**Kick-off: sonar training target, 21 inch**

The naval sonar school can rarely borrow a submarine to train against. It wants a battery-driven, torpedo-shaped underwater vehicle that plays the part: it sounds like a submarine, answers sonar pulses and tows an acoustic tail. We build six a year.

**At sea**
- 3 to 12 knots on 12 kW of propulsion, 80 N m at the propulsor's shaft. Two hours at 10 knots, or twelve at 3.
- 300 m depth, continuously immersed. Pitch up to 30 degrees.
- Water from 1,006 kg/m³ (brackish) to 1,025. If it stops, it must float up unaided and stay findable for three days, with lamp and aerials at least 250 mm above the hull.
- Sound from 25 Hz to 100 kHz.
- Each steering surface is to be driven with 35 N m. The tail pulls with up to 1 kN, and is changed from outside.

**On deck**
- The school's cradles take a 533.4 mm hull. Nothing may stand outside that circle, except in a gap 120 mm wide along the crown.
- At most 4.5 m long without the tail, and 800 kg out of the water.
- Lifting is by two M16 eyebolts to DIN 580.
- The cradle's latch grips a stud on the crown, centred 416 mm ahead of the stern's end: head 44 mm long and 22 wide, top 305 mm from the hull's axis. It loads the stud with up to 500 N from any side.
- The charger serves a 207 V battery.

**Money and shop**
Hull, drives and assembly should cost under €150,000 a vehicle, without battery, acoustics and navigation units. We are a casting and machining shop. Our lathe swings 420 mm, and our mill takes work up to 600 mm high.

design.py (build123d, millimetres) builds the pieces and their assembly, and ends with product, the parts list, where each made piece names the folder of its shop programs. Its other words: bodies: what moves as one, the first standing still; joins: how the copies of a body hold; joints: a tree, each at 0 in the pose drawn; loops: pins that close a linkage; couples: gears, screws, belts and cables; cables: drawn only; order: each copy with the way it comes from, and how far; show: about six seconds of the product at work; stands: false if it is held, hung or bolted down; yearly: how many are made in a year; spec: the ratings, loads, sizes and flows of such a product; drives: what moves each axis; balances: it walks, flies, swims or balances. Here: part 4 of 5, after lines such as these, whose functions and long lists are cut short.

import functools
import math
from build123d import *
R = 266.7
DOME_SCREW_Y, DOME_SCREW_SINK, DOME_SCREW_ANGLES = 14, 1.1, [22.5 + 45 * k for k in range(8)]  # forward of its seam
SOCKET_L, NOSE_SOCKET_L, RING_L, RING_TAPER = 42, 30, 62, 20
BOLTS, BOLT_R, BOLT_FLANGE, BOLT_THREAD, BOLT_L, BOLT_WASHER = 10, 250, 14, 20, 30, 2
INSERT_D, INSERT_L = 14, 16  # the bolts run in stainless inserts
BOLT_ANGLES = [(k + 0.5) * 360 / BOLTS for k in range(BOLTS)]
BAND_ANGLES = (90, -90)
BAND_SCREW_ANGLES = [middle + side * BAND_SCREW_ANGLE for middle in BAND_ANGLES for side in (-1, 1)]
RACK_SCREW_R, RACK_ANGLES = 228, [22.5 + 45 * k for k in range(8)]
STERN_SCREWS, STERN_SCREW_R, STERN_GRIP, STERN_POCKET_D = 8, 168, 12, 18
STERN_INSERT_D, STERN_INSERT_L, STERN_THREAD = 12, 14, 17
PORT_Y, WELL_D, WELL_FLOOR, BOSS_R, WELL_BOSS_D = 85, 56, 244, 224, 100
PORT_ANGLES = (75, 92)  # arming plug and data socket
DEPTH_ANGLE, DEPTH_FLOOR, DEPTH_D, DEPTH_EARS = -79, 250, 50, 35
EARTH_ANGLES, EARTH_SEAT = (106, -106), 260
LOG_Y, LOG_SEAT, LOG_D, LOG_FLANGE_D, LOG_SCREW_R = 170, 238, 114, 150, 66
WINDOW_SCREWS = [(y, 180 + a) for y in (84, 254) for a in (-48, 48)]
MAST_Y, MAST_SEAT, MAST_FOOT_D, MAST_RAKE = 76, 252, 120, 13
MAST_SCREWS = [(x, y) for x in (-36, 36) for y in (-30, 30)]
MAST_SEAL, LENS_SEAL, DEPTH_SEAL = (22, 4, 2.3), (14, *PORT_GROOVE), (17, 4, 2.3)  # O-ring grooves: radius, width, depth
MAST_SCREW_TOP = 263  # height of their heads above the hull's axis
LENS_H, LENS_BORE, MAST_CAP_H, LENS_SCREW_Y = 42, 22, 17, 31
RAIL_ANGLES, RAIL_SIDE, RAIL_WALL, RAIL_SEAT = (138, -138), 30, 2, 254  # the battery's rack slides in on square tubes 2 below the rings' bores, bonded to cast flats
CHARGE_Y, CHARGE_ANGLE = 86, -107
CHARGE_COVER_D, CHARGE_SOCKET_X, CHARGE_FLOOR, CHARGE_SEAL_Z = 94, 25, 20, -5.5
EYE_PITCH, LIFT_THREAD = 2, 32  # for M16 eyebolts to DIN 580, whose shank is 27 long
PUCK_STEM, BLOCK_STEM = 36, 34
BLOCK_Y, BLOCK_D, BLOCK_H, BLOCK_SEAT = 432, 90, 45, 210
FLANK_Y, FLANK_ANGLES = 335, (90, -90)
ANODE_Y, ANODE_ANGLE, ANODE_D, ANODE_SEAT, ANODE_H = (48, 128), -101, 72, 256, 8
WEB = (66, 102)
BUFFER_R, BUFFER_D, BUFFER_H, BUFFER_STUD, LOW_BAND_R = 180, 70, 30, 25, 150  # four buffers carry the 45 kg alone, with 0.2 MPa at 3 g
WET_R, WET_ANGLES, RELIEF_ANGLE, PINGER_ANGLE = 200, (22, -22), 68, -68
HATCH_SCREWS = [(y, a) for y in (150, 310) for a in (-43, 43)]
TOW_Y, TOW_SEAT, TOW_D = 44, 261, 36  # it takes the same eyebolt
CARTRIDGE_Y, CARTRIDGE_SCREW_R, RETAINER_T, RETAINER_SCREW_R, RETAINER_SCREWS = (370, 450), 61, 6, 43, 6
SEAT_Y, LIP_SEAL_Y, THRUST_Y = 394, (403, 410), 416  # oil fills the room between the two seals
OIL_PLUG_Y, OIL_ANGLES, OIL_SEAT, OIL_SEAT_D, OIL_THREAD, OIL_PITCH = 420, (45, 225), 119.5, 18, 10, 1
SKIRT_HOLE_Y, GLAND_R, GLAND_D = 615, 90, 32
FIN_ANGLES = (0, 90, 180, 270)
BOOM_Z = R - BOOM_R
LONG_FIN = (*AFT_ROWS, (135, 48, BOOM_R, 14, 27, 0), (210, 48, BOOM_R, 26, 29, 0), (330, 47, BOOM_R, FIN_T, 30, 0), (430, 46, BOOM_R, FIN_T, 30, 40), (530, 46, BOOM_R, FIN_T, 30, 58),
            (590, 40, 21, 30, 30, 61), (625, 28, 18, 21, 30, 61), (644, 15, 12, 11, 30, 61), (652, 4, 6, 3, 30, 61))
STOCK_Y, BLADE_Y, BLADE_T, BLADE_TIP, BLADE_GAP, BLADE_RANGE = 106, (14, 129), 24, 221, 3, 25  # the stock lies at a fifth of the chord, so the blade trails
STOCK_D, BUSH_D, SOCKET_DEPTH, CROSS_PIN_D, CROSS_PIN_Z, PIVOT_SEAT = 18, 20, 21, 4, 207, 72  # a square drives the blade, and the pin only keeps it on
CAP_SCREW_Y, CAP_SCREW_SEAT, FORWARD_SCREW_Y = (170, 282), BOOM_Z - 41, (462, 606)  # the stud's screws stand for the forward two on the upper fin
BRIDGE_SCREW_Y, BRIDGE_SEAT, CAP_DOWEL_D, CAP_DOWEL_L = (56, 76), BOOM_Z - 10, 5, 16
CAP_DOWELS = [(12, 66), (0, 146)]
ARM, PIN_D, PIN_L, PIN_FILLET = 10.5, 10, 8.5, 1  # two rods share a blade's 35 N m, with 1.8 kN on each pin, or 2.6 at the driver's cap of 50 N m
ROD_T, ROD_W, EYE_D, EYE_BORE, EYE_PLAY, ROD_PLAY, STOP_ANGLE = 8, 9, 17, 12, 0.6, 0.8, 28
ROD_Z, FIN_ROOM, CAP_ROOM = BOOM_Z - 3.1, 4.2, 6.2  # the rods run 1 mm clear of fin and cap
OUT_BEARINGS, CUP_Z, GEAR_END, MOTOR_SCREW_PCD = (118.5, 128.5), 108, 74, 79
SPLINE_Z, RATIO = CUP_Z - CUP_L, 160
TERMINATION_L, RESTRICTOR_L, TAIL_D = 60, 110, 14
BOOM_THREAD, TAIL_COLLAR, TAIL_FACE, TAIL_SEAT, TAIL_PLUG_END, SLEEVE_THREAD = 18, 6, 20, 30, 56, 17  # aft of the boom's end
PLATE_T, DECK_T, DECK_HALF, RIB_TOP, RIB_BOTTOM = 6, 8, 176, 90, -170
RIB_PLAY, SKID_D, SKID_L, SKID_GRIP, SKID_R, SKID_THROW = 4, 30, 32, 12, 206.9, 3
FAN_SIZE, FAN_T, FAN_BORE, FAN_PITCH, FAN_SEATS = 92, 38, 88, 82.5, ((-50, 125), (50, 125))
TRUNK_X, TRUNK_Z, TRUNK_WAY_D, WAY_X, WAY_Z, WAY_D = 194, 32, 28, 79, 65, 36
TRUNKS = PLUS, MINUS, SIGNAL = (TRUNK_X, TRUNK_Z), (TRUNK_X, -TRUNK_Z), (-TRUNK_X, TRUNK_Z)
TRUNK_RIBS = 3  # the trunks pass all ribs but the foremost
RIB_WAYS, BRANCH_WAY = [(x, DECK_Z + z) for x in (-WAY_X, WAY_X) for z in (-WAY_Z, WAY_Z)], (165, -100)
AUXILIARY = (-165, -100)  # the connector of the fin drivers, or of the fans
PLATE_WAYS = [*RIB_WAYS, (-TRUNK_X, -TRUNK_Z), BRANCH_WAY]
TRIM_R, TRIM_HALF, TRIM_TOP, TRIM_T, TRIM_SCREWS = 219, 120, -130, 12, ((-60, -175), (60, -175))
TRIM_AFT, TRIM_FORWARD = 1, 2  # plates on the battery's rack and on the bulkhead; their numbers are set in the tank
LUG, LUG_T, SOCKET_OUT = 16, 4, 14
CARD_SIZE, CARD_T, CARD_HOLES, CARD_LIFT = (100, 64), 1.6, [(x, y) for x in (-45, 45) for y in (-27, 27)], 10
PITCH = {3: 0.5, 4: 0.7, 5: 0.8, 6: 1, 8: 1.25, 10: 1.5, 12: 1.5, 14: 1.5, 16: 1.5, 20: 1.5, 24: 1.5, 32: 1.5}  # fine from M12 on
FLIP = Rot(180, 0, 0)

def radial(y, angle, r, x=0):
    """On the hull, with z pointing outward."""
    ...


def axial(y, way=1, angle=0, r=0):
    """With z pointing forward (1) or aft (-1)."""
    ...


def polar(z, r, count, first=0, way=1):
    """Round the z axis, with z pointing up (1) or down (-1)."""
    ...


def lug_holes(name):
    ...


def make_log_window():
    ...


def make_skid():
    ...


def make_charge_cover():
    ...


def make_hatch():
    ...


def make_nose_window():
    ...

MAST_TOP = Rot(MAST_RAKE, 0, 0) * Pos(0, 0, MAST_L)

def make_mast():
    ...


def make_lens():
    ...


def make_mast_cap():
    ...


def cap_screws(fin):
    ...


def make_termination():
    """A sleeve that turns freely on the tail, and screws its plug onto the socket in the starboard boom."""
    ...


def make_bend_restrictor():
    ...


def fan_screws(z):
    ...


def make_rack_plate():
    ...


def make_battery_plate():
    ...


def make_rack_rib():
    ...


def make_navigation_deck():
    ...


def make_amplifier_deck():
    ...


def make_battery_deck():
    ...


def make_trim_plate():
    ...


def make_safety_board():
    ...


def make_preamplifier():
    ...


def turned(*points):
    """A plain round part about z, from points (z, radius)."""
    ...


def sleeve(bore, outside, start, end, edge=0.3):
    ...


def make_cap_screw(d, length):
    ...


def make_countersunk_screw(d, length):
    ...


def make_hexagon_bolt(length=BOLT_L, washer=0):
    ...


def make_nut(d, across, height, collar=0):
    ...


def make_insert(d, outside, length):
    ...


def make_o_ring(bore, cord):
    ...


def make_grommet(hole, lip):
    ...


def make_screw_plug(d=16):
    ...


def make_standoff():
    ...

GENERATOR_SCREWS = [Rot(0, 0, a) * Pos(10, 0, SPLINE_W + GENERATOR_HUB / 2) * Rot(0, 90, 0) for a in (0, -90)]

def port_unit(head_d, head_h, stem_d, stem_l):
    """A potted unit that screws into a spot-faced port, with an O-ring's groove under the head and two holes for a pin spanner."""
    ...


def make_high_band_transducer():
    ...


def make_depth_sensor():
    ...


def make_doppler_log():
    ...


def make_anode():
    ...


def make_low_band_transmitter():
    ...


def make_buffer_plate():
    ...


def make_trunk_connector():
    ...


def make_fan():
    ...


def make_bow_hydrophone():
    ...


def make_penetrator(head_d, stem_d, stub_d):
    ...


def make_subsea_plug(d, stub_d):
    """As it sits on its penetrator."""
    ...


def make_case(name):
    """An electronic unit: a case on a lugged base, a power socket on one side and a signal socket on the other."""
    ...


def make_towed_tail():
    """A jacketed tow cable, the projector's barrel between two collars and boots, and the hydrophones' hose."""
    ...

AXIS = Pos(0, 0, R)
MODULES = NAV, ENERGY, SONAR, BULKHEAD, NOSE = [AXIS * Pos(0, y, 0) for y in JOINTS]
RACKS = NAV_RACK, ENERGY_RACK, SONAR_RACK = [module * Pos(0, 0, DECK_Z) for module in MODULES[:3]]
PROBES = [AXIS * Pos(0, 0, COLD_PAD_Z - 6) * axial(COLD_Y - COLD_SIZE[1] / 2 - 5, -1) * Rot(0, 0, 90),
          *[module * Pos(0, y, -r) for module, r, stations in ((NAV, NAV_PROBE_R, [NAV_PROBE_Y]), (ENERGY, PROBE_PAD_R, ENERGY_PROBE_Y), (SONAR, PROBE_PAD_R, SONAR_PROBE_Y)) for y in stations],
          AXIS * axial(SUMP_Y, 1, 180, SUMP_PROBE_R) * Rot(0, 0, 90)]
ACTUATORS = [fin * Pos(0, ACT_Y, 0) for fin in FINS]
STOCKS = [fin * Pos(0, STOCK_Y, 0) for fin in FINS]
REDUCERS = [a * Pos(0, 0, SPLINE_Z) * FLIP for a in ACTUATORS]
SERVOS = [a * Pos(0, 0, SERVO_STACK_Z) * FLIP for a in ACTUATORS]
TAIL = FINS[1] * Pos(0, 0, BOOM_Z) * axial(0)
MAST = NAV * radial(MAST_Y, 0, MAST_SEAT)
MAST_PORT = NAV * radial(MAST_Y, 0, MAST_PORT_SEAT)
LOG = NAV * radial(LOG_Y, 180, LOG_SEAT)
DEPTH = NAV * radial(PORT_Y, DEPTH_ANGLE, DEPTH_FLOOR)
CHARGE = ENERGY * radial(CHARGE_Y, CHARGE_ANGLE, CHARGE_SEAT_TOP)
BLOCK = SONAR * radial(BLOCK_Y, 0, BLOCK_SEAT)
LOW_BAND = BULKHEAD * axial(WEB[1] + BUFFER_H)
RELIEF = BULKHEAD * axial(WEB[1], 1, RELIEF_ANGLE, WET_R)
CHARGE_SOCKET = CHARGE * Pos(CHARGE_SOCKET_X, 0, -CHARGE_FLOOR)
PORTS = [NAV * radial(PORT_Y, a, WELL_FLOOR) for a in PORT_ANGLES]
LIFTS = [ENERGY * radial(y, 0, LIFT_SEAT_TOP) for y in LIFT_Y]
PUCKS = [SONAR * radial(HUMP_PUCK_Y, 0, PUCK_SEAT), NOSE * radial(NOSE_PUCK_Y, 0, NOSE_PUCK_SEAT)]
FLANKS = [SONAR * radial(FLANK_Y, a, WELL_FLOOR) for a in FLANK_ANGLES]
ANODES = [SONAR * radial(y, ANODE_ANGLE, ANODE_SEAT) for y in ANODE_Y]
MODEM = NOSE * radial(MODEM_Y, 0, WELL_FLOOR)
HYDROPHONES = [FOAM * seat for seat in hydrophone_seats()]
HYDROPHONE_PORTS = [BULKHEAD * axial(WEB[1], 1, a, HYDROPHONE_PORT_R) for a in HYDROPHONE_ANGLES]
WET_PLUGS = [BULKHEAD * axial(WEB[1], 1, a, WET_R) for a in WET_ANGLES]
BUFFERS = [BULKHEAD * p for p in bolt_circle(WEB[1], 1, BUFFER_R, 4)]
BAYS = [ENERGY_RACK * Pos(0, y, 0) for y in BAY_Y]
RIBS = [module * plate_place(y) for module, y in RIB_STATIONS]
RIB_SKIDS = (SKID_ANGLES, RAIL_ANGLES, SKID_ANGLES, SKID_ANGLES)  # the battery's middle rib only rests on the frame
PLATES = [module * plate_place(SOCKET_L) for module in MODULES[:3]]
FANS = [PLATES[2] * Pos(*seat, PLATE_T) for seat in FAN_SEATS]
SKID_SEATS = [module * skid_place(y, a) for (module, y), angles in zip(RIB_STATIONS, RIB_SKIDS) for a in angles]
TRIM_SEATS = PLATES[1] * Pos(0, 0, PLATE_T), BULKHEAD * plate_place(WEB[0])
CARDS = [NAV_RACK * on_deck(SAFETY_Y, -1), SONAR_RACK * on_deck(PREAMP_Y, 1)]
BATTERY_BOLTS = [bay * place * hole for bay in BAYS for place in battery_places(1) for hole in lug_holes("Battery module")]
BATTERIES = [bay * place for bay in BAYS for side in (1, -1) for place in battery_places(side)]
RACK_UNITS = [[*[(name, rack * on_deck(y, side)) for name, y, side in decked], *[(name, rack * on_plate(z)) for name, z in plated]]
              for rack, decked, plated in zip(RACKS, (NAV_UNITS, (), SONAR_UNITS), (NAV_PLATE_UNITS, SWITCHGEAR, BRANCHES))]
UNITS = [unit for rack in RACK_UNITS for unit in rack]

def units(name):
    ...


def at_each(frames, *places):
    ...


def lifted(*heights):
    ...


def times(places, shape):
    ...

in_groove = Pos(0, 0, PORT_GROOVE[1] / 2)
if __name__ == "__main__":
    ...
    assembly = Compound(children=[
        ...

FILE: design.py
        TAIL * make_termination(),  # Termination
        TAIL * Pos(0, 0, -TERMINATION_L) * make_bend_restrictor(),  # Bend restrictor
        AXIS * Pos(BOOM_Z, 0, 0) * make_towed_tail(),  # Towed tail

        MAST_PORT * make_penetrator(26, 16, 12),  # Mast penetrator
        MAST_PORT * make_subsea_plug(18, 12),  # Mast plug
        MAST * make_mast(),  # Mast
        MAST * Pos(0, 0, -MAST_SEAL[2] / 2) * make_o_ring(41, 3),  # Mast O-ring
        *times(at_each([MAST], *[Pos(x, y, MAST_SCREW_TOP - MAST_SEAT) for x, y in MAST_SCREWS]), make_countersunk_screw(6, 20)),  # Mast screw
        MAST * MAST_TOP * make_lens(),  # Lens
        MAST * MAST_TOP * Pos(0, 0, LENS_H) * make_mast_cap(),  # Mast cap
        MAST * MAST_TOP * turned((-10, 0), (-10, 8.9), (0, 8.9), (0, 10.5), (12, 10.5), (12, 6), (36, 6), (36, 10.5), (LENS_H + 8.9, 10.5), (LENS_H + 8.9, 0)),  # Strobe and aerial
        *times(at_each([MAST * MAST_TOP], *lifted(-LENS_SEAL[2] / 2, LENS_H + LENS_SEAL[2] / 2)), make_o_ring(26.5, 1.5)),  # Lens O-ring
        *times(at_each([MAST * MAST_TOP], *[Pos(0, y, LENS_H + MAST_CAP_H - 8) for y in (-LENS_SCREW_Y, LENS_SCREW_Y)]), make_cap_screw(4, 60)),  # Lens screw
        LOG * make_doppler_log(),  # Doppler log
        LOG * Pos(0, 0, -8) * make_o_ring(109.4, 3.1),  # Log O-ring
        *times(at_each([LOG], *polar(7, LOG_SCREW_R, 6)), make_cap_screw(5, 16)),  # Log screw
        NAV * make_log_window(),  # Log window
        *times(at_each([NAV], *[radial(y, a, R) for y, a in WINDOW_SCREWS]), make_countersunk_screw(5, 12)),  # Window screw
        DEPTH * make_depth_sensor(),  # Depth sensor
        DEPTH * Pos(0, 0, DEPTH_SEAL[2] / 2) * make_o_ring(31, 3),  # Sensor O-ring
        *times(at_each([DEPTH], *[Pos(0, y, 6) for y in (-DEPTH_EARS, DEPTH_EARS)]), make_cap_screw(6, 16)),  # Sensor screw
        PORTS[0] * port_unit(40, 18, 16, 26),  # Arming plug
        PORTS[1] * port_unit(48, 18, 16, 26),  # Data socket
        *times([NAV * radial(PORT_Y, a, EARTH_SEAT) for a in EARTH_ANGLES], make_cap_screw(6, 10)),  # Earth screw

        *times(PLATES[::2], make_rack_plate()),  # Rack plate
        PLATES[1] * make_battery_plate(),  # Battery plate
        NAV_RACK * make_navigation_deck(),  # Navigation deck
        *times(BAYS, make_battery_deck()),  # Battery deck
        SONAR_RACK * make_amplifier_deck(),  # Amplifier deck
        *times(RIBS, make_rack_rib()),  # Rack rib
        *times(SKID_SEATS, make_skid()),  # Skid
        *times(at_each(SKID_SEATS, Pos(SKID_THROW, 0, SKID_GRIP)), make_cap_screw(8, 30)),  # Skid screw
        *times(at_each(SKID_SEATS, Pos(SKID_THROW, 0, -PLATE_T) * FLIP), make_nut(8, 13, 6.8, 2.4)),  # Skid nut
        *times(FANS, make_fan()),  # Fan
        *times(at_each(FANS, *fan_screws(FAN_T)), make_cap_screw(4, 45)),  # Fan screw
        *times([*at_each(PLATES, *map(Pos, PLATE_WAYS)), *at_each(RIBS, *map(Pos, RIB_WAYS))], make_grommet(WAY_D, 2)),  # Grommet
        *times(at_each(RIBS[:TRUNK_RIBS], *map(Pos, TRUNKS)), make_grommet(TRUNK_WAY_D, 1.5)),  # Trunk grommet
        *times(at_each(MODULES[:3], *[axial(SOCKET_L - PLATE_T, -1, a, RACK_SCREW_R) for a in RACK_ANGLES]), make_cap_screw(6, 16)),  # Rack screw
        *times(at_each(PLATES, Pos(*PLUS, PLATE_T), Pos(*MINUS, PLATE_T)), make_trunk_connector()),  # Power connector
        *times(at_each(PLATES, Pos(*SIGNAL, PLATE_T)), make_trunk_connector()),  # Signal connector
        *times(at_each(PLATES[::2], Pos(*AUXILIARY, PLATE_T)), make_trunk_connector()),  # Auxiliary connector
        *times(units("Inertial unit"), make_case("Inertial unit")),  # Inertial unit
        *times(units("Vehicle computer"), make_case("Vehicle computer")),  # Vehicle computer
        *times(units("Converter"), make_case("Converter")),  # Converter
        *times(units("Main fuse"), make_case("Main fuse")),  # Main fuse
        *times(units("Branch fuses"), make_case("Branch fuses")),  # Branch fuses
        *times(units("Contactor"), make_case("Contactor")),  # Contactor
        *times(units("Battery monitor"), make_case("Battery monitor")),  # Battery monitor
        *times(units("Emergency battery"), make_case("Emergency battery")),  # Emergency battery
        *times(units("Recovery beacon"), make_case("Recovery beacon")),  # Recovery beacon
        *times(units("Tail amplifier"), make_case("Tail amplifier")),  # Tail amplifier
        *times(units("Amplifier"), make_case("Amplifier")),  # Amplifier
        *times(units("Acoustic processor"), make_case("Acoustic processor")),  # Acoustic processor
        *times([place * hole for name, place in UNITS for hole in lug_holes(name)], make_cap_screw(6, 10)),  # Unit screw
        *times(at_each(CARDS, *[Pos(*p) for p in CARD_HOLES]), make_standoff()),  # Standoff
        CARDS[0] * Pos(0, 0, CARD_LIFT) * make_safety_board(),  # Safety board
        CARDS[1] * Pos(0, 0, CARD_LIFT) * make_preamplifier(),  # Preamplifier
        *times(at_each(CARDS, *[Pos(*p, CARD_LIFT + CARD_T) for p in CARD_HOLES]), make_cap_screw(3, 6)),  # Board screw
        *times(BATTERIES, make_case("Battery module")),  # Battery module
        *times(BATTERY_BOLTS, make_cap_screw(6, 25)),  # Battery screw
        *times(at_each(BATTERY_BOLTS, Pos(0, 0, -DECK_T - 2 * LUG_T) * FLIP), make_nut(6, 10, 5.2, 1.8)),  # Battery nut
        *times([seat * Pos(0, 0, k * TRIM_T) for seat, count in zip(TRIM_SEATS, (TRIM_AFT, TRIM_FORWARD)) for k in range(count)], make_trim_plate()),  # Trim plate
        *times([PLATES[1] * Pos(*p) * FLIP for p in TRIM_SCREWS], make_hexagon_bolt(45)),  # Trim stud
        *times([TRIM_SEATS[0] * Pos(*p, TRIM_AFT * TRIM_T) for p in TRIM_SCREWS], make_nut(10, 16, 8.4, 3)),  # Trim nut
        *times([TRIM_SEATS[1] * Pos(*p, TRIM_FORWARD * TRIM_T) for p in TRIM_SCREWS], make_cap_screw(10, 40)),  # Trim screw
        CHARGE * Pos(0, 0, -CHARGE_FLOOR) * make_insert(10, INSERT_D, INSERT_L),  # Cover insert
        CHARGE_SOCKET * port_unit(24, 9, 16, 18),  # Charge socket
        CHARGE * make_charge_cover(),  # Charge cover
        CHARGE * Pos(0, 0, CHARGE_SEAL_Z) * make_o_ring(75, 3),  # Cover O-ring
        CHARGE * Pos(0, 0, -4) * sleeve(10.7, 16, 0, 1.5),  # Cover seal
        CHARGE * Pos(0, 0, -2.5) * make_hexagon_bolt(35),  # Cover bolt
        *times([*LIFTS, NOSE * radial(TOW_Y, 0, TOW_SEAT)], make_screw_plug()),  # Lifting plug

        *times(PUCKS, make_high_band_transducer()),  # High band transducer
        BLOCK * port_unit(BLOCK_D, BLOCK_H, 24, BLOCK_STEM),  # Middle band transmitter
        *times(FLANKS, port_unit(46, 16, 16, 26)),  # Flank hydrophone
        *times(ANODES, make_anode()),  # Anode
        *times(at_each(ANODES, *lifted(ANODE_H)), make_countersunk_screw(8, 20)),  # Anode screw
        *times(HYDROPHONES, make_bow_hydrophone()),  # Bow hydrophone
        *times([*WET_PLUGS, *HYDROPHONE_PORTS], port_unit(28, 30, 16, 42)),  # Wet connector
        BULKHEAD * axial(WEB[1], 1, PINGER_ANGLE, WET_R) * turned((-16, 0), (-16, 4, 1), (0, 4), (0, 16.5, 1), (100, 16.5, 3), (100, 0)),  # Locator beacon
        RELIEF * port_unit(26, 14, 16, 20),  # Relief valve
        *times(BUFFERS, make_buffer_plate()),  # Buffer foot
        *times(BUFFERS, turned((2, 0), (2, BUFFER_D / 2), (BUFFER_H - 2, BUFFER_D / 2), (BUFFER_H - 2, 0))),  # Buffer rubber
        *times(at_each(BUFFERS, Pos(0, 0, BUFFER_H) * FLIP), make_buffer_plate()),  # Buffer head
        LOW_BAND * make_low_band_transmitter(),  # Low band transmitter
        *times(at_each(BUFFERS, *lifted(BUFFER_H + 10)), make_nut(10, 16, 8.4, 3)),  # Buffer nut
        MODEM * port_unit(46, 16, 16, 26),  # Modem transducer
        *times(at_each([*PORTS, CHARGE_SOCKET, *FLANKS, *HYDROPHONE_PORTS, *WET_PLUGS, RELIEF, MODEM, MAST_PORT], in_groove), make_o_ring(18.5, 1.5)),  # Port O-ring
        *times(at_each([PUCKS[0], BLOCK, PUCKS[1]], in_groove), make_o_ring(26.5, 1.5)),  # Stem O-ring
        NOSE * make_nose_window(),  # Nose window
        NOSE * make_hatch(),  # Hatch
        *times(at_each([NOSE], *[radial(y, a, R) for y, a in HATCH_SCREWS]), make_countersunk_screw(5, 12)),  # Hatch screw
    ])


# The product

ORANGE = "#e8480c paint"
ALUMINIUM, CAST, SHEET, STAINLESS = "aluminium 6061-T6", "aluminium A356", "aluminium 5052-H32", "stainless steel 316"
AFT, FORWARD, OVER, UNDER = [0, -1, 0], [0, 1, 0], [0, 0, 1], [0, 0, -1]
BLADES = ("upper rudder", "starboard elevator", "lower rudder", "port elevator")
FIN_COPIES, CAP_COPIES = ["Upper fin-1", "Fin-1", "Fin-2", "Fin-3"], ["Upper cap-1", "Boom cap-1", "Boom cap-2", "Boom cap-3"]
REDUCER = "strain wave reducer, cup component set 20, 160 to 1, 40 N m"
SERVO = "frameless servo motor 60 x 10, bore 33, 0.5 N m, 24 V 100 W winding, with three Hall sensors"
MOTOR = "frameless torque motor 230 x 100, bore 130, 80 N m at 1500 rpm, 200 V 12 kW, with thermistor"
BUFFER = "rubber buffer mount 70 x 30 M10, two studs 25 mm"
FACE_SEAL = "bellows face seal for a 40 mm shaft, silicon carbide, 40 bar"
THRUST_BEARING = "angular contact ball bearing 7207 B, 35 x 72 x 17"
OUTPUT_BEARING = "angular contact ball bearing 71804 AC, 20 x 32 x 7"  # back to back; the sea pushes the shaft in with 0.95 kN, an eighth of what one bears
RESOLVER = "frameless resolver size 21, 52 x 20 x 16, 7 V"


def xyz(place, *point):
    return [round(v, 3) for v in (place * Pos(*point)).position] if point else [round(v, 3) for v in place.position]


def out(angle, way=1):
    return [round(way * math.sin(math.radians(angle)), 5), 0, round(way * math.cos(math.radians(angle)), 5)]


def copies(name, count=1, batch=0):
    return [f"{name}-{batch * count + k + 1}" for k in range(count)]


def thread(male, d, start, end, pitch=None):
    return {"male": male, "d": d, "pitch": pitch or PITCH[d], "from": [0, 0, start], "to": [0, 0, end]}


def bought(name, material, finish, grams, *threads):
    return {"bought": name, "material": material, "finish": finish, "grams": grams, **({"threads": list(threads)} if threads else {})}


def potted(name, grams, d, length, finish="black rubber"):
    return bought(name, STAINLESS, finish, grams, thread(True, d, 0, -length))


def cased(name, grams, finish="grey paint"):
    return bought(name, "aluminium", finish, grams)


def insert(d, outside, length, grams):
    return bought(f"threaded insert M{d} in M{outside} x {PITCH[outside]}, {length} long, stainless A4", STAINLESS, "stainless steel", grams, thread(True, outside, -0.3, -length), thread(False, d, -0.3, -length))


def circlip(size, grams):
    return {**bought(f"shaft circlip DIN 471 {size}, stainless", "stainless spring steel 301", "stainless steel", grams), "flexible": True}


def bush(bore, outside, length, flange, grams):
    return bought(f"flanged plain bush {bore} x {outside} x {length}, flange {flange}, high-load plastic for use under water, 80 MPa", "filled pps with solid lubricant", "dark grey plastic", grams)


#   the castings are heat-treated to T6, and yield at 185 MPa
#   the foam is rigid PVC of 250 kg/m3, made for 300 m
MADE = {
    (CAST, ORANGE): ("Afterbody", "Shoulder", "Navigation hull", "Aft energy hull", "Forward energy hull", "Transmitter hull", "Nose hull", "Mast", "Vane ring", "Fin", "Upper fin", "Boom cap", "Upper cap"),
    (CAST, "#2b3138 paint"): ("Rotor",),
    (ALUMINIUM, ORANGE): ("Carrier", "Bulkhead", "Inlet ring", "Tail cone", "Blade"),
    (SHEET, ORANGE): ("Hatch", "Joint band"),
    ("ABS", ORANGE): ("Dome",),
    (ALUMINIUM, "anodised aluminium"): ("Cartridge", "Gear housing", "Charge cover"),
    (ALUMINIUM, "aluminium"): ("Retainer", "Motor hub", "Motor housing", "End shield", "Servo housing", "Servo cap", "Backing ring", "Aft rail", "Forward rail"),
    (SHEET, "aluminium"): ("Rack plate", "Battery plate", "Rack rib", "Navigation deck", "Battery deck", "Amplifier deck", "Cold plate"),
    (STAINLESS, "stainless steel"): ("Propeller shaft", "Output shaft", "Servo shaft", "Coupling", "Crank", "Stock", "Push rod", "Guide stud"),
    (STAINLESS, "#23282a paint"): ("Termination",),
    ("brass C360", "brass"): ("Encoder rod",),
    ("mild steel S235", "grey paint"): ("Trim plate",),
    ("acrylic", "#e6ecee plastic"): ("Lens",),
    ("acetal (POM)", "#e8480c plastic"): ("Mast cap",),
    ("acetal (POM)", "white plastic"): ("Skid",),
    ("ABS", "black plastic"): ("Log window", "Nose window"),
    ("rubber CR", "black rubber"): ("Bend restrictor",),
    ("foam", "#e8d9a0 plastic"): ("Buoyancy block", "Hub float"),
    ("FR4", "green"): ("Fin driver", "Safety board", "Preamplifier"),
}
# Inserts, plugs and screws without a lock washer or lock nut are set in sealing thread locker, which also keeps steel from aluminium; the lens's screws in silicone, since locker crazes acrylic.
STANDARD = {
    "ISO4017 M10x35": ("Cover bolt",), "ISO4762 M10x40": ("Trim screw",), "ISO4017 M10x45": ("Trim stud",), "ISO4762 M8x30": ("Skid screw",), "ISO4762 M8x25": ("Motor screw", "Stern screw"),
    "ISO4762 M8x16": ("Resolver screw",), "ISO4762 M6x35": ("Shroud screw",), "ISO4762 M6x30": ("Cone screw",), "ISO4762 M6x25": ("Battery screw",),
    "ISO4762 M6x20": ("Cartridge screw", "Shield screw", "Bridge screw"), "ISO4762 M6x16": ("Sensor screw", "Rack screw"),
    "ISO4762 M6x10": ("Earth screw", "Unit screw", "Inverter screw"), "ISO4762 M5x50": ("Boom screw",), "ISO4762 M5x20": ("Foot screw",), "ISO4762 M5x16": ("Retainer screw", "Log screw"),
    "ISO4762 M4x60": ("Lens screw",), "ISO4762 M4x45": ("Fan screw",), "ISO4762 M4x40": ("Stud screw",), "ISO4762 M4x10": ("Cup screw",), "ISO4762 M3x16": ("Spline screw",),
    "ISO4762 M3x12": ("Servo screw",), "ISO4762 M3x10": ("Servo cap screw", "Driver screw"), "ISO4762 M3x6": ("Board screw",),
    "ISO10642 M8x20": ("Anode screw",), "ISO10642 M6x20": ("Mast screw", "Dome screw"), "ISO10642 M5x12": ("Window screw", "Hatch screw", "Band screw"),
    "ISO10642 M4x16": ("Actuator screw",), "ISO4026 M3x6": ("Generator screw",), "ISO10511 M24x1.5": ("Rotor nut",), "ISO7040 M10": ("Trim nut", "Buffer nut"), "ISO7040 M8": ("Skid nut",),
    "ISO7040 M6": ("Battery nut",), "ISO2338 5x16": ("Cap dowel",), "ISO2338 8x20": ("Joint dowel", "Stern dowel"), "ISO2338 8x28": ("Pivot pin",),
    "ORING 450x5.33": ("Joint O-ring",), "ORING 300x3": ("Stern O-ring",), "ORING 99x3": ("Jacket O-ring",), "ORING 95x3": ("Cartridge O-ring",), "ORING 81x3": ("Actuator O-ring",), "ORING 75x3": ("Cover O-ring",),
    "ORING 41x3": ("Mast O-ring",), "ORING 31x3": ("Sensor O-ring",), "ORING 26.5x1.5": ("Lens O-ring", "Stem O-ring"), "ORING 109.4x3.1": ("Log O-ring",),
    "ORING 18.5x1.5": ("Port O-ring",), "ORING 14.5x1.5": ("Penetrator O-ring",),
    "BEARING 6205": ("Floating bearing inner ring", "Floating bearing outer ring"),
    "BEARING 6800": ("Servo bearing inner ring", "Servo bearing outer ring"),
}
A4, REDUCER_SCREWS = {"material": STAINLESS, "finish": "stainless steel"}, ("Cup screw", "Spline screw", "Generator screw")  # the reducer's are class 12.9
PLUG = bought("screw plug DIN908 M16x1.5, stainless A4, hexagon socket 8", STAINLESS, "stainless steel", 22, thread(True, 16, -2.25, -12))
EYE_PLUG = bought("blanking plug M16 x 2 for a lifting point, stainless A4, hexagon socket 8", STAINLESS, "stainless steel", 22, thread(True, 16, -2.25, -12, EYE_PITCH))
BONDED_SEAL = bought("bonded seal M10, 10.7 x 16 x 1.5, nitrile, 400 bar", STAINLESS, "stainless steel", 1)
BUFFER_PLATE = bought(BUFFER, STAINLESS, "stainless steel", 75, thread(True, 10, 0, -BUFFER_STUD))
pieces = {
    **{name: {"folder": name.lower().replace(" ", "_"), "material": material, "finish": finish} for (material, finish), names in MADE.items() for name in names},
    **{name: {"bought": size, **(A4 if size.startswith("ISO") and name not in REDUCER_SCREWS else {})} for size, names in STANDARD.items() for name in names},
    "Joint bolt": bought("hexagon bolt M10 x 30 with a captive lock washer 20 x 2, stainless A4", STAINLESS, "stainless steel", 33, thread(True, 10, 0, BOLT_WASHER - BOLT_L)),
    "Joint insert": insert(10, INSERT_D, INSERT_L, 9), "Cover insert": insert(10, INSERT_D, INSERT_L, 9), "Stern insert": insert(8, STERN_INSERT_D, STERN_INSERT_L, 7),
    "Output bearing inner ring": bought(OUTPUT_BEARING, "bearing steel", "bright steel", 7),
    "Output bearing outer ring": bought(OUTPUT_BEARING, "bearing steel", "bright steel", 11),
    "Preload spring": {**bought("wave spring for a 32 mm bearing bore, 31.6 x 27 x 0.5, 2.6 free, 100 N at 1.5", "stainless spring steel 301", "stainless steel", 0.8), "flexible": True},
    "Thrust bearing inner ring": bought(THRUST_BEARING, "bearing steel", "bright steel", 110),
    "Thrust bearing outer ring": bought(THRUST_BEARING, "bearing steel", "bright steel", 180),
    "Bearing nut": bought("bearing lock nut DIN 981 KM7, M35x1.5, self-locking", "steel C45", "bright steel", 53, thread(False, 35, 0, 8, 1.5)),
    "Face seal seat": bought(FACE_SEAL, "silicon carbide", "dark grey", 40),
    "Face seal head": bought(FACE_SEAL, STAINLESS, "stainless steel", 140),
    "Lip seal": bought("rotary pressure seal 40 x 52 x 7, fkm with a ptfe lip, 40 bar", "rubber", "black rubber", 13),
    "Output seal": bought("rotary pressure seal 20 x 35 x 5, nbr, 40 bar", "rubber", "black rubber", 7),
    "Grommet": bought("cable grommet for a 36 mm hole in a 6 mm wall, bore 28", "rubber CR", "black rubber", 6),
    "Trunk grommet": bought("cable grommet for a 28 mm hole in a 6 mm wall, bore 20", "rubber CR", "black rubber", 5),
    "Lead bush": bought("flanged cable grommet for a 6 mm hole, bore 4", "silicone", "black rubber", 0.15),
    "Motor gland": bought("brass cable gland M32 x 1.5, cable 13 to 21 mm, IP68", "brass", "nickel", 120, thread(True, GLAND_D, 0, -8)),
    "Cover seal": BONDED_SEAL, "Oil plug seal": BONDED_SEAL,
    "Oil plug": bought("screw plug DIN908 M10x1, stainless A4, hexagon socket 5", STAINLESS, "stainless steel", 7, thread(True, 10, -1.5, -8, OIL_PITCH)),
    "Motor key": bought("parallel key DIN6885 A 8 x 7 x 50, stainless A4", STAINLESS, "stainless steel", 21),
    "Rotor key": bought("parallel key DIN6885 A 10 x 8 x 22, stainless A4", STAINLESS, "stainless steel", 13),
    "Resolver key": bought("parallel key DIN6885 A 4 x 4 x 12, stainless A4", STAINLESS, "stainless steel", 1.4),
    "Hub circlip": circlip("30 x 1.5", 3.2),
    "Output circlip": circlip("20 x 1.2", 1.3),
    "Rotor washer": bought("heavy washer DIN6340 M24, 25 x 60 x 8, stainless A4", STAINLESS, "stainless steel", 149),
    "Resolver washer": bought("large washer ISO7093 M8, 24 x 2, stainless A4", STAINLESS, "stainless steel", 6.3),
    "Cross pin": bought("slotted spring pin ISO 8752 4 x 20, heavy duty, stainless", "stainless spring steel 301", "stainless steel", 1.3),
    "Boom plug": PLUG, "Lifting plug": EYE_PLUG,
    "Standoff": bought("hexagon standoff M3 x 10 with a 6 mm stud, nickel-plated brass", "brass", "nickel", 2.2, thread(True, 3, -0.75, -6), thread(False, 3, CARD_LIFT, 4)),
    "Crank bush": bush(STOCK_D, BUSH_D, 17, 26, 1.8), "Stock bush": bush(STOCK_D, BUSH_D, 10, 26, 1.2), "Pivot bush": bush(8, 10, 10, 15, 0.5),
    "Eye bush": bush(PIN_D, EYE_BORE, 8, 15, 0.6),
    "Buffer foot": BUFFER_PLATE, "Buffer head": BUFFER_PLATE, "Buffer rubber": bought(BUFFER, "rubber CR", "black rubber", 125),
    "Main motor stator": bought(MOTOR, "laminated silicon steel, copper", "copper", 17500),
    "Main motor rotor": bought(MOTOR, "steel ring with neodymium magnets", "nickel", 5700),
    "Resolver stator": bought(RESOLVER, "laminated silicon steel, copper", "steel", 95),
    "Resolver rotor": bought(RESOLVER, "laminated silicon steel, copper", "steel", 45),
    "Servo stator": bought(SERVO, "laminated silicon steel, copper", "copper", 140),
    "Servo rotor": bought(SERVO, "steel ring with neodymium magnets", "nickel", 54),
    "Encoder magnet": bought("neodymium disc magnet 4 x 2, magnetised across its diameter", "neodymium", "nickel", 0.19),
    "Circular spline": bought(REDUCER, "cast iron", "grey steel", 130),
    "Flexspline": bought(REDUCER, "alloy steel", "bright steel", 56),
    "Wave generator": bought(REDUCER, "bearing steel", "bright steel", 84, *[{**thread(False, 3, 0, 0), "from": xyz(p, 0, 0, -5.5), "to": xyz(p, 0, 0, 0.45)} for p in GENERATOR_SCREWS]),
    "Inverter": cased("motor inverter 200 V 15 kW for a cold plate, loss 320 W, with precharge, resolver and CAN inputs", 3500),
    "Inertial unit": cased("fibre-optic inertial navigation unit 24 V 18 W", 4500, "blue paint"),
    "Vehicle computer": cased("rugged vehicle computer with data logger and UHF radio, 24 V 35 W", 3200),
    "Converter": cased("DC converter 200 V to 24 V, 1000 W, fused outputs", 1900),
    "Amplifier": cased("sonar power amplifier with matching transformer, 200 V 1000 W", 11000),
    "Tail amplifier": cased("towed array amplifier 200 V 300 W with matching transformer, hydrophone preamplifier and Ethernet", 1800),
    "Acoustic processor": cased("acoustic signal processor and recorder with acoustic modem, 24 V 60 W", 4000),
    "Emergency battery": cased("sealed lithium-ion standby battery 25.9 V 130 Wh, with protection, thermistor and a charger for 24 V 0.5 A", 1100, "blue paint"),
    "Recovery beacon": cased("recovery beacon with GPS receiver, satellite modem and strobe driver, 24 V 1 W mean", 180),
    "Locator beacon": bought("underwater locator beacon 37.5 kHz with its own 90 day cell, 33 x 100, stud M8", "aluminium", "anodised aluminium", 190, thread(True, 8, 0, -16)),
    "Fan": bought("axial fan 92 x 92 x 38, 24 V 12 W, 170 m3/h", "PBT-GF30", "black plastic", 190),
    "Battery module": cased("lithium-ion battery module 25.9 V 2.9 kWh, with protection and thermistors", 17500, "blue paint"),
    "Contactor": bought("sealed DC contactor 450 V 150 A, coil 24 V", "PA6-GF30", "black plastic", 350),
    "Main fuse": bought("DC fuse 250 V 125 A in its holder", "PA6-GF30", "black plastic", 250),
    "Branch fuses": bought("DC fuse block 250 V, three ways of 10 A", "PA6-GF30", "black plastic", 150),
    "Leak probe": bought("water sensor with two stainless electrodes, 3.3 V", "PC", "black plastic", 4),
    "Battery monitor": cased("battery monitor with shunt, insulation watch, charge relay, fused inputs and own 24 V 5 A supply", 650),
    "Power connector": potted("keyed single-pole feed-through connector M20, 250 V 125 A", 80, 20, 18, "nickel"),
    "Signal connector": potted("keyed feed-through connector M20, 19 poles, 300 V 7 A", 60, 20, 18, "nickel"),
    "Auxiliary connector": potted("keyed feed-through connector M20, 12 poles, 60 V 13 A", 60, 20, 18, "nickel"),
    "Mast penetrator": bought("subsea bulkhead connector M16, 4 poles and 2 coaxial, tight to 70 bar with its face open", STAINLESS, "stainless steel", 78, thread(True, 16, 0, -16), thread(True, 12, 12, 22, 1)),
    "Mast plug": bought("keyed subsea plug 18 x 30 with locking ring, 4 poles and 2 coaxial, moulded on the strobe's coiled lead", STAINLESS, "black rubber", 25, thread(False, 12, 12, 22, 1)),
    "Strobe and aerial": bought("strobe lamp 24 V 5 W with GPS, satellite and UHF aerial", "PC", "white plastic", 20),
    "Doppler log": cased("Doppler velocity log 600 kHz, 24 V 4 W, 300 m", 2900, "black plastic"),
    "Depth sensor": bought("flanged pressure sensor 40 bar, 24 V", STAINLESS, "stainless steel", 220),
    "Arming plug": potted("subsea shorting plug in its bulkhead socket M16, two pairs, 24 V 5 A", 190, 16, 26, "stainless steel"),
    "Data socket": potted("subsea Ethernet bulkhead socket M16 with cap", 150, 16, 26),
    "Charge socket": potted("keyed bulkhead socket M16, 250 V 30 A", 45, 16, 18, "brass"),
    "Tail penetrator": bought("subsea bulkhead connector M12, 8 poles, 300 V 5 A", STAINLESS, "stainless steel", 45, thread(True, 12, 0, -12), thread(True, 8, 12, 22, 0.75)),
    "Boom lead plug": bought("keyed subsea plug 14 x 30 with locking ring, 8 poles, 300 V 5 A, moulded on the tail socket's lead", STAINLESS, "black rubber", 15, thread(False, 8, 12, 22, 0.75)),
    "Tail socket": bought("keyed subsea towing socket M16 with locking thread M24 x 1.5, 8 poles, 300 V 5 A, 10 kN", STAINLESS, "stainless steel", 100, thread(True, 16, 0, 14), thread(True, 24, -TAIL_COLLAR, -TAIL_FACE)),
    "Tail plug": bought("keyed subsea towing plug with swage barrel for a 14 mm aramid cable, 8 poles, 300 V 5 A", STAINLESS, "stainless steel", 60),
    "Wet connector": potted("subsea bulkhead connector M16, 6 poles, 600 V 10 A", 140, 16, 42),
    "Relief valve": potted("pressure relief valve and vacuum port M16, 0.7 bar", 75, 16, 20, "stainless steel"),
    "High band transducer": potted("piezoceramic disc transducer 20 to 100 kHz, potted, stem M24", 900, 24, PUCK_STEM),
    "Middle band transmitter": potted("piezoceramic ring transmitter 3 to 20 kHz, potted, stem M24", 1100, 24, BLOCK_STEM),
    "Flank hydrophone": potted("piezoceramic hydrophone 1 to 100 kHz, potted, stem M16", 110, 16, 26),
    "Bow hydrophone": bought("piezoceramic hydrophone 25 Hz to 100 kHz, potted, stem 16 x 30, with lead and subsea plug", STAINLESS, "black rubber", 130),
    "Modem transducer": potted("acoustic modem transducer 9 to 14 kHz, potted, stem M16", 120, 16, 26),
    "Low band transmitter": bought("flextensional transmitter 25 Hz to 3 kHz, 1000 W, in a rubber boot", "aluminium", "black rubber", 45000),
    "Towed tail": bought("towed acoustic array: 14 mm aramid cable, moulded projector, and hydrophones in a 20 mm hose", "TPU", "#6f6a2c plastic", 640),
    "Anode": bought("zinc disc anode 72 x 8", "zinc", "zinc", 220),
}
pieces["Termination"]["threads"] = [thread(False, 24, -TAIL_COLLAR - 0.5, -TAIL_COLLAR - 0.5 - SLEEVE_THREAD)]
pieces["Fin"]["threads"] = [{**thread(False, 16, 0, 0), "from": [0, 0, BOOM_Z], "to": [0, BOOM_THREAD, BOOM_Z]}]
for name in ("Vane ring", "Tail cone"):
    pieces[name]["inside"] = "#2b3138 paint"


def rings(bearing, number):
    return [f"{bearing} inner ring-{number}", f"{bearing} outer ring-{number}"]


bodies = {"hull": [], "rotor": ["Propeller shaft-1", "Rotor-1", "Rotor key-1", "Rotor washer-1", "Rotor nut-1", "Face seal head-1", *copies("Thrust bearing inner ring", 2), "Bearing nut-1",
                                "Motor key-1", "Motor hub-1", "Hub circlip-1", "Main motor rotor-1", "Floating bearing inner ring-1",
                                *[f"Resolver {part}-1" for part in ("key", "rotor", "washer", "screw")]]}
joints = [{"name": "pump-jet", "type": "hinge", "on": "hull", "moves": "rotor", "at": xyz(AXIS, 0, THRUST_Y, 0), "axis": FORWARD}]
drives = [{"joint": "pump-jet", "by": ["Main motor stator-1", "Main motor rotor-1"], "rated": 80, "peak": 120, "speed": 9000, "brake": False}]
loops, couples = [], []

joins = [
    ["Stern dowel-1", "Carrier-1", "press"], ["Shoulder-1", "Afterbody-1", "weld"], ["Forward energy hull-1", "Aft energy hull-1", "weld"], ["Buoyancy block-1", "Dome-1", "glue"],
    *[[copy, f"{half} energy hull-1", "glue"] for half in ("Aft", "Forward") for copy in copies(f"{half} rail", 2)],
    *[[dowel, ring, "press"] for dowel, ring in zip(copies("Joint dowel", 5), ("Shoulder-1", "Navigation hull-1", "Forward energy hull-1", "Transmitter hull-1", "Bulkhead-1"))],
    *[[a, b, "weld"] for rack in (("Rack plate-1", "Navigation deck-1", "Rack rib-1"), ("Battery plate-1", "Battery deck-1", "Rack rib-2", "Battery deck-2", "Rack rib-3"),
                                  ("Rack plate-2", "Amplifier deck-1", "Rack rib-4")) for a, b in zip(rack, rack[1:])],
    ["Face seal seat-1", "Cartridge-1", "press"], ["Lip seal-1", "Cartridge-1", "press"], ["Face seal head-1", "Propeller shaft-1", "press"],
    ["Cold plate-1", "Shoulder-1", "glue"], ["Hub float-1", "Vane ring-1", "glue"], *[[copy, "Buoyancy block-1", "glue"] for copy in copies("Bow hydrophone", 4)],
    *[[probe, hull, "glue"] for probe, hull in zip(copies("Leak probe", len(PROBES)), ("Shoulder-1", "Navigation hull-1", "Aft energy hull-1", "Forward energy hull-1", *["Transmitter hull-1"] * 2, "Carrier-1"))],
    *[[copy, "Propeller shaft-1", "press"] for copy in (*copies("Thrust bearing inner ring", 2), "Floating bearing inner ring-1")],
    ["Main motor rotor-1", "Motor hub-1", "glue"], ["Main motor stator-1", "Motor housing-1", "glue"],
    ["Resolver stator-1", "End shield-1", "glue"], ["Bend restrictor-1", "Termination-1", "glue"],
    ["Nose window-1", "Nose hull-1", "glue"], ["Tail plug-1", "Towed tail-1", "crimp"],
]
for k, blade in enumerate(BLADES):
    n, axis = k + 1, out(FIN_ANGLES[k] % 180)
    swing = [-BLADE_RANGE, BLADE_RANGE]
    bodies[f"{blade} blade"] = [f"{name}-{n}" for name in ("Blade", "Stock", "Pivot pin", "Cross pin")]
    bodies[f"{blade} crank"] = [*[f"{name}-{n}" for name in ("Crank", "Coupling", "Output shaft", "Output circlip", "Flexspline", "Encoder rod", "Encoder magnet")], *copies("Cup screw", 8, k), *copies("Output bearing inner ring", 2, k)]
    bodies[f"{blade} motor"] = [*[f"{name}-{n}" for name in ("Servo shaft", "Servo rotor", "Wave generator")], *copies("Generator screw", 2, k), *copies("Servo bearing inner ring", 2, k)]
    joints += [
        {"name": blade, "type": "hinge", "on": "hull", "moves": f"{blade} crank", "at": xyz(ACTUATORS[k], 0, 0, OUT_BEARINGS[1]), "axis": axis, "range": swing},
        {"name": f"{blade} stock", "type": "hinge", "on": "hull", "moves": f"{blade} blade", "at": xyz(STOCKS[k], 0, 0, CROSS_PIN_Z), "axis": axis, "range": swing},
        {"name": f"{blade} motor", "type": "hinge", "on": "hull", "moves": f"{blade} motor", "at": xyz(SERVOS[k]), "axis": axis}]
    for j, (side, x) in enumerate((("", ARM), (" second", -ARM))):
        rod, bushes = f"{blade}{side} rod", copies("Eye bush", 2, 2 * k + j)
        bodies[rod] = [f"Push rod-{2 * k + j + 1}", *bushes]
        joints.append({"name": f"{blade}{side} crank pin", "type": "hinge", "on": f"{blade} crank", "moves": rod, "at": xyz(ACTUATORS[k], x, 0, ROD_Z + ROD_T / 2), "axis": axis, "range": swing})
        loops.append({"between": [rod, f"{blade} blade"], "at": xyz(STOCKS[k], x, 0, ROD_Z + ROD_T / 2), "axis": axis})
        joins += [[copy, bodies[rod][0], "press"] for copy in bushes]
    couples.append({"follows": f"{blade} motor", "drive": blade, "ratio": -RATIO, "between": [f"Wave generator-{n}", f"Flexspline-{n}"], "unit": True})
    drives.append({"joint": blade, "by": [f"Servo stator-{n}", f"Servo rotor-{n}"], "rated": 40, "peak": 50, "speed": 60, "brake": False})
    joins += [
        [f"Servo stator-{n}", f"Servo housing-{n}", "glue"], *[[copy, f"Servo cap-{n}", "glue"] for copy in copies("Lead bush", 2, k)], [f"Servo rotor-{n}", f"Servo shaft-{n}", "glue"], [f"Encoder rod-{n}", f"Output shaft-{n}", "glue"],
        [f"Encoder magnet-{n}", f"Encoder rod-{n}", "glue"], [f"Output seal-{n}", f"Gear housing-{n}", "press"], [f"Pivot pin-{n}", f"Blade-{n}", "press"],
        [f"Cross pin-{n}", f"Blade-{n}", "press"], [f"Pivot bush-{n}", "Tail cone-1", "press"], [f"Servo bearing outer ring-{2 * n - 1}", f"Servo housing-{n}", "glue"],
        *[[copy, f"{part} shaft-{n}", "press"] for part in ("Servo", "Output") for copy in copies(f"{part} bearing inner ring", 2, k)],
        *[[copy, FIN_COPIES[k], "press"] for copy in (f"Stock bush-{n}", *copies("Crank bush", 2, k), *copies("Cap dowel", len(CAP_DOWELS), k))]]


def put(what, way, travel):
    return {"put": [what] if isinstance(what, str) else what, "from": way, "travel": travel}


def one_by_one(names, angles, travel=50):
    """Each from outside, along its own radius."""
    return [put(name, out(angle), travel) for name, angle in zip(names, angles)]


def built(group, first, steps, way, travel):
    return [{"group": group, "steps": [{"put": [first]}, *steps]}, put(f"@{group}", way, travel)]


def actuator_steps(k):
    n, outer, inner = k + 1, out(FIN_ANGLES[k]), out(FIN_ANGLES[k], -1)
    shaft = built(f"servo shaft {n}", f"Servo shaft-{n}", [put(f"Servo rotor-{n}", inner, 30), put(rings("Servo bearing", 2 * n - 1), outer, 30), put(rings("Servo bearing", 2 * n), inner, 15)], inner, 60)
    set_screws = [put(name, [b - a for a, b in zip(xyz(REDUCERS[k] * p), xyz(REDUCERS[k] * p, 0, 0, 1))], 15) for name, p in zip(copies("Generator screw", 2, k), GENERATOR_SCREWS)]
    servo = built(f"servo {n}", f"Servo housing-{n}", [
        put(f"Servo stator-{n}", inner, 40), *shaft, *built(f"servo cap {n}", f"Servo cap-{n}", [put(copies("Lead bush", 2, k), outer, 12)], inner, 20), put(copies("Servo cap screw", 4, k), inner, 20),
        put(f"Wave generator-{n}", outer, 25), *set_screws], inner, 90)
    return [*built(f"actuator {n}", f"Gear housing-{n}", [
        put(f"Preload spring-{n}", inner, 70), *built(f"output shaft {n}", f"Output shaft-{n}", [put(rings("Output bearing", 2 * n - 1), outer, 50)], inner, 100), put(rings("Output bearing", 2 * n), outer, 40),
        put(f"Output circlip-{n}", outer, 30), put(f"Backing ring-{n}", outer, 30), put(f"Output seal-{n}", outer, 30), put(f"Encoder rod-{n}", inner, 60), put(f"Flexspline-{n}", inner, 80),
        put(copies("Cup screw", 8, k), inner, 60), put(f"Circular spline-{n}", inner, 60), put(copies("Spline screw", 12, k), inner, 40), *servo,
        put(copies("Servo screw", 4, k), inner, 50), put(f"Encoder magnet-{n}", inner, 15), put(f"Fin driver-{n}", inner, 15), put(copies("Driver screw", 2, k), inner, 15),
        put(f"Actuator O-ring-{n}", inner, 90)], outer, 160), put(copies("Actuator screw", 2, k), outer, 70)]


def fin_steps(k):
    n, outer, inner = k + 1, out(FIN_ANGLES[k]), out(FIN_ANGLES[k], -1)
    lower, upper = copies("Crank bush", 2, k)
    upper_count, count = len(CAP_SCREW_Y), len(cap_screws(LONG_FIN))
    screws = copies("Boom screw", upper_count + k * count)[-count if k else 0:] + copies("Bridge screw", len(BRIDGE_SCREW_Y), k)
    rods = [step for j in (2 * k, 2 * k + 1) for step in built(f"rod {j + 1}", f"Push rod-{j + 1}", [put(copies("Eye bush", 2, j), outer, 15)], outer, 20)]
    tail_socket = [put("Tail socket-1", AFT, 30)] if k == 1 else []  # its lead is threaded through the boom and down the fin, and plugged on before the fin is seated
    return [put(f"Coupling-{n}", outer, 20), put(f"Pivot bush-{n}", outer, 30), *built(f"blade {n}", f"Blade-{n}", [put(f"Pivot pin-{n}", inner, 40)], outer, 40),
            *built(f"fin {n}", FIN_COPIES[k], [put(lower, inner, 70), put([upper, f"Stock bush-{n}", *copies("Cap dowel", len(CAP_DOWELS), k)], outer, 40), *tail_socket,
                                               put([f"Crank-{n}", f"Stock-{n}"], outer, 110), *rods, put(CAP_COPIES[k], outer, 30), put(screws, inner, 140)], outer, 120),
            put([*copies("Foot screw", 4, k), *copies("Shroud screw", 2, k)], outer, 110), put(f"Cross pin-{n}", out(FIN_ANGLES[k] + 90), 30)]


def unit_steps(rack):
    steps, first = [], sum(map(len, RACK_UNITS[:rack]))
    for k, (name, place) in enumerate(RACK_UNITS[rack], first):
        way = [b - a for a, b in zip(xyz(place), xyz(place, 0, 0, 1))]
        steps += [put(f"{name}-{[unit for unit, _ in UNITS[:k + 1]].count(name)}", way, 250), put(copies("Unit screw", 4, k), way, 250)]
    return steps


def grommet_step(plate, *ribs):
    on_ribs = copies("Grommet", len(PLATES) * len(PLATE_WAYS) + len(RIBS) * len(RIB_WAYS))[len(PLATES) * len(PLATE_WAYS):]
    on_trunks = [name for rib in ribs if rib < TRUNK_RIBS for name in copies("Trunk grommet", len(TRUNKS), rib)]
    return put([*copies("Grommet", len(PLATE_WAYS), plate), *[name for k, name in enumerate(on_ribs) if k // len(RIB_WAYS) in ribs], *on_trunks], AFT, 14)


def connector_step(k):
    return put([*copies("Power connector", 2, k), f"Signal connector-{k + 1}", *([] if k == 1 else [f"Auxiliary connector-{k // 2 + 1}"])], AFT, 30)


def skid_steps(*ribs):
    first, last = (sum(map(len, RIB_SKIDS[:k])) for k in (ribs[0], ribs[-1] + 1))
    return [put(copies(name, last)[first:], way, travel) for name, way, travel in (("Skid", FORWARD, 20), ("Skid screw", FORWARD, 50), ("Skid nut", AFT, 20))]


def trim_steps(first, count):
    return [put(f"Trim plate-{first + k + 1}", AFT, 50) for k in range(count)]


def lowered(name, travel=400, angle=180):
    """In through a module's ring, from forward (+) or aft (-), and down onto its wall."""
    return {"put": [name], "path": [[60 * v for v in out(angle, -1)], [0, travel, 0]]}


def card_steps(k, board, way):
    return [put(copies("Standoff", 4, k), way, 30), put(board, way, 30), put(copies("Board screw", 4, k), way, 30)]


def joint_steps(k, group, first, steps):
    """Dowel and O-rings go on the spigot, the next module is pushed over it, the bolts go in through their pockets, and the band closes these."""
    seals = [put(name, FORWARD, 40) for name in copies("Joint O-ring", 2, k)] if k < 4 else []
    bolts = [{"put": [name], "path": [[0, BOLT_WASHER - BOLT_L - 1, 0], [40 * v for v in out(a)]]} for name, a in zip(copies("Joint bolt", BOLTS, k), BOLT_ANGLES)]
    band = [*one_by_one(copies("Joint band", 2, k), BAND_ANGLES, 300), *one_by_one(copies("Band screw", 4, k), BAND_SCREW_ANGLES)]
    return [put(f"Joint dowel-{k + 1}", FORWARD, 40), *seals, *built(group, first, [*steps, put(copies("Joint insert", BOLTS, k), AFT, 30)], FORWARD, 400), *bolts, *band]


PORT_RINGS = copies("Port O-ring", 14)
RAKE = [b - a for a, b in zip(xyz(MAST_TOP), xyz(MAST_TOP, 0, 0, 1))]
order = [
    {"put": ["Carrier-1"]},
    *[step for k in range(4) for step in actuator_steps(k)],
    *one_by_one(("Penetrator O-ring-1", "Tail penetrator-1", "Boom lead plug-1"), [FIN_ANGLES[1]] * 3),
    # The shaft goes into the cartridge from forward, with its bearings on; then the seals go over the rotor's cone, each onto a greased land.
    *built("cartridge", "Cartridge-1", [
        *built("shaft", "Propeller shaft-1", [put(rings("Thrust bearing", 1), FORWARD, 410), put(rings("Thrust bearing", 2), FORWARD, 390), put("Bearing nut-1", FORWARD, 380)], FORWARD, 190),
        put("Retainer-1", FORWARD, 380), put(copies("Retainer screw", RETAINER_SCREWS), FORWARD, 30), put("Lip seal-1", AFT, 140), put("Face seal seat-1", AFT, 130), put("Face seal head-1", AFT, 120),
        put(["Motor key-1", "Rotor key-1", "Resolver key-1"], OVER, 20), put("Jacket O-ring-1", FORWARD, 440), put("Cartridge O-ring-1", FORWARD, 390)], AFT, 460),
    put(copies("Cartridge screw", 6), AFT, 40), *one_by_one((*copies("Oil plug seal", 2), *copies("Oil plug", 2)), OIL_ANGLES * 2), put("Leak probe-7", FORWARD, 60),
    *built("motor rotor", "Motor hub-1", [put("Main motor rotor-1", FORWARD, 120)], FORWARD, 190), put("Hub circlip-1", FORWARD, 110),
    # The housing slides on two long studs in its screws' holes, which keep the magnets from snatching it.
    *built("motor stator", "Motor housing-1", [put("Main motor stator-1", FORWARD, 170)], FORWARD, 240), put(copies("Motor screw", 8), FORWARD, 220),
    put(rings("Floating bearing", 1), FORWARD, 50), put("End shield-1", FORWARD, 50), put(copies("Shield screw", 6), FORWARD, 40),
    put(["Resolver stator-1", "Resolver rotor-1", "Motor gland-1"], FORWARD, 40), put("Resolver washer-1", FORWARD, 20), put("Resolver screw-1", FORWARD, 30),
    put("Stern dowel-1", FORWARD, 40), *[put(name, FORWARD, 240) for name in copies("Stern O-ring", 2)],
    *built("afterbody", "Afterbody-1", [
        put("Shoulder-1", FORWARD, 40), put(copies("Stern insert", STERN_SCREWS), AFT, 30),
        *map(lowered, ("Leak probe-1", "Cold plate-1", "Inverter-1")), put(copies("Inverter screw", 4), OVER, 100)], FORWARD, 240),
    put(copies("Stern screw", STERN_SCREWS), AFT, 90),
    put("Rotor-1", AFT, 110), put("Rotor washer-1", AFT, 50), put("Rotor nut-1", AFT, 50),
    *built("shroud", "Vane ring-1", [put("Hub float-1", FORWARD, 170), put("Inlet ring-1", FORWARD, 60), put("Tail cone-1", AFT, 20), put(copies("Cone screw", 4), AFT, 160)], AFT, 150),
    *[step for k in range(4) for step in fin_steps(k)],
    put("Guide stud-1", OVER, 20), put(copies("Stud screw", 2), OVER, 50), put(copies("Boom plug", 3), AFT, 25),
    *joint_steps(0, "navigation module", "Navigation hull-1", [
        lowered("Leak probe-2", 150), *built("navigation rack", "Rack plate-1", [put("Navigation deck-1", FORWARD, 20), put("Rack rib-1", FORWARD, 20), grommet_step(0, 0), connector_step(0),
                                                   *skid_steps(0), *unit_steps(0), *card_steps(0, "Safety board-1", UNDER)], AFT, 350),
        put(copies("Rack screw", 8, 0), AFT, 60), put(PORT_RINGS[13], OVER, 40), put("Mast penetrator-1", OVER, 60), put("Mast plug-1", OVER, 40), put("Mast O-ring-1", OVER, 50),
        *built("mast", "Mast-1", [put("Lens O-ring-1", RAKE, 10), put("Strobe and aerial-1", RAKE, 20), put("Lens-1", RAKE, 60), put("Lens O-ring-2", RAKE, 20),
                                  put("Mast cap-1", RAKE, 20), put(copies("Lens screw", 2), RAKE, 80)], OVER, 50), put(copies("Mast screw", 4), OVER, 30),
        *built("log", "Doppler log-1", [put("Log O-ring-1", OVER, 150)], UNDER, 190), put(copies("Log screw", 6), UNDER, 50), put("Log window-1", UNDER, 130),
        *one_by_one(copies("Window screw", 4), [a for _, a in WINDOW_SCREWS]),
        *one_by_one(("Sensor O-ring-1", "Depth sensor-1"), [DEPTH_ANGLE] * 2, 60), put(copies("Sensor screw", 2), out(DEPTH_ANGLE), 40),
        *one_by_one((*PORT_RINGS[:2], "Arming plug-1", "Data socket-1", *copies("Earth screw", 2)), (*PORT_ANGLES, *PORT_ANGLES, *EARTH_ANGLES), 60)]),
    *joint_steps(1, "energy module", "Aft energy hull-1", [
        put("Forward energy hull-1", FORWARD, 20), *[lowered(f"{half} rail-{k + 1}", travel, a) for half, travel in (("Aft", -540), ("Forward", 510)) for k, a in enumerate(RAIL_ANGLES)],
        lowered("Leak probe-3", -150), lowered("Leak probe-4", 180), *built("battery", "Battery plate-1", [
            *[put(name, FORWARD, 20) for name in ("Battery deck-1", "Rack rib-2", "Battery deck-2", "Rack rib-3")], grommet_step(1, 1, 2), connector_step(1), put(copies("Trim stud", 2), FORWARD, 50),
            *skid_steps(1, 2), put([f"Battery module-{n}" for n in (1, 2, 5, 6)], OVER, 250), put([f"Battery module-{n}" for n in (3, 4, 7, 8)], UNDER, 250),
            put(copies("Battery screw", 16), OVER, 250), put(copies("Battery nut", 16), UNDER, 250), *unit_steps(1)], AFT, 1070),
        put(copies("Rack screw", 8, 1), AFT, 60), *trim_steps(0, TRIM_AFT), put(copies("Trim nut", 2), AFT, 40), put(copies("Lifting plug", 2), OVER, 30),
        *one_by_one(("Cover insert-1", PORT_RINGS[2], "Charge socket-1", "Cover O-ring-1", "Charge cover-1", "Cover seal-1", "Cover bolt-1"), [CHARGE_ANGLE] * 7, 60)]),
    *joint_steps(2, "transmitter module", "Transmitter hull-1", [
        lowered("Leak probe-5", -150), lowered("Leak probe-6", 180), *built("amplifier rack", "Rack plate-2", [put("Amplifier deck-1", FORWARD, 20), put("Rack rib-4", FORWARD, 20), grommet_step(2, 3), connector_step(2),
                                                  *skid_steps(3), *unit_steps(2), put(copies("Fan", 2), AFT, 50), put(copies("Fan screw", 8), AFT, 60), *card_steps(1, "Preamplifier-1", OVER)], AFT, 570),
        put(copies("Rack screw", 8, 2), AFT, 60), put(copies("Stem O-ring", 2), OVER, 70), put(["High band transducer-1", "Middle band transmitter-1"], OVER, 100),
        *one_by_one((*PORT_RINGS[3:5], *copies("Flank hydrophone", 2)), FLANK_ANGLES * 2, 60), put(copies("Anode", 2), out(ANODE_ANGLE), 30), put(copies("Anode screw", 2), out(ANODE_ANGLE), 30)]),
    *joint_steps(3, "bulkhead", "Bulkhead-1", [
        put(PORT_RINGS[5:12], FORWARD, 80), put([*copies("Wet connector", 6), "Relief valve-1", "Locator beacon-1"], FORWARD, 80),
        put([f"Buffer {part}-{k + 1}" for k in range(4) for part in ("foot", "rubber", "head")], FORWARD, 60), put("Low band transmitter-1", FORWARD, 60), put(copies("Buffer nut", 4), FORWARD, 330),
        *trim_steps(TRIM_AFT, TRIM_FORWARD), put(copies("Trim screw", 2), AFT, 110)]),
    *joint_steps(4, "nose", "Nose hull-1", [
        *built("dome", "Dome-1", built("bow", "Buoyancy block-1", [put(copies("Bow hydrophone", 4), FORWARD, 50)], AFT, 280), FORWARD, 100),
        *one_by_one(copies("Dome screw", 8), DOME_SCREW_ANGLES), put(["Stem O-ring-3", PORT_RINGS[12]], OVER, 50),
        put(["High band transducer-2", "Modem transducer-1", "Lifting plug-3"], OVER, 70),
        put("Hatch-1", OVER, 100), put("Nose window-1", OVER, 40), *one_by_one(copies("Hatch screw", 4), [a for _, a in HATCH_SCREWS])]),
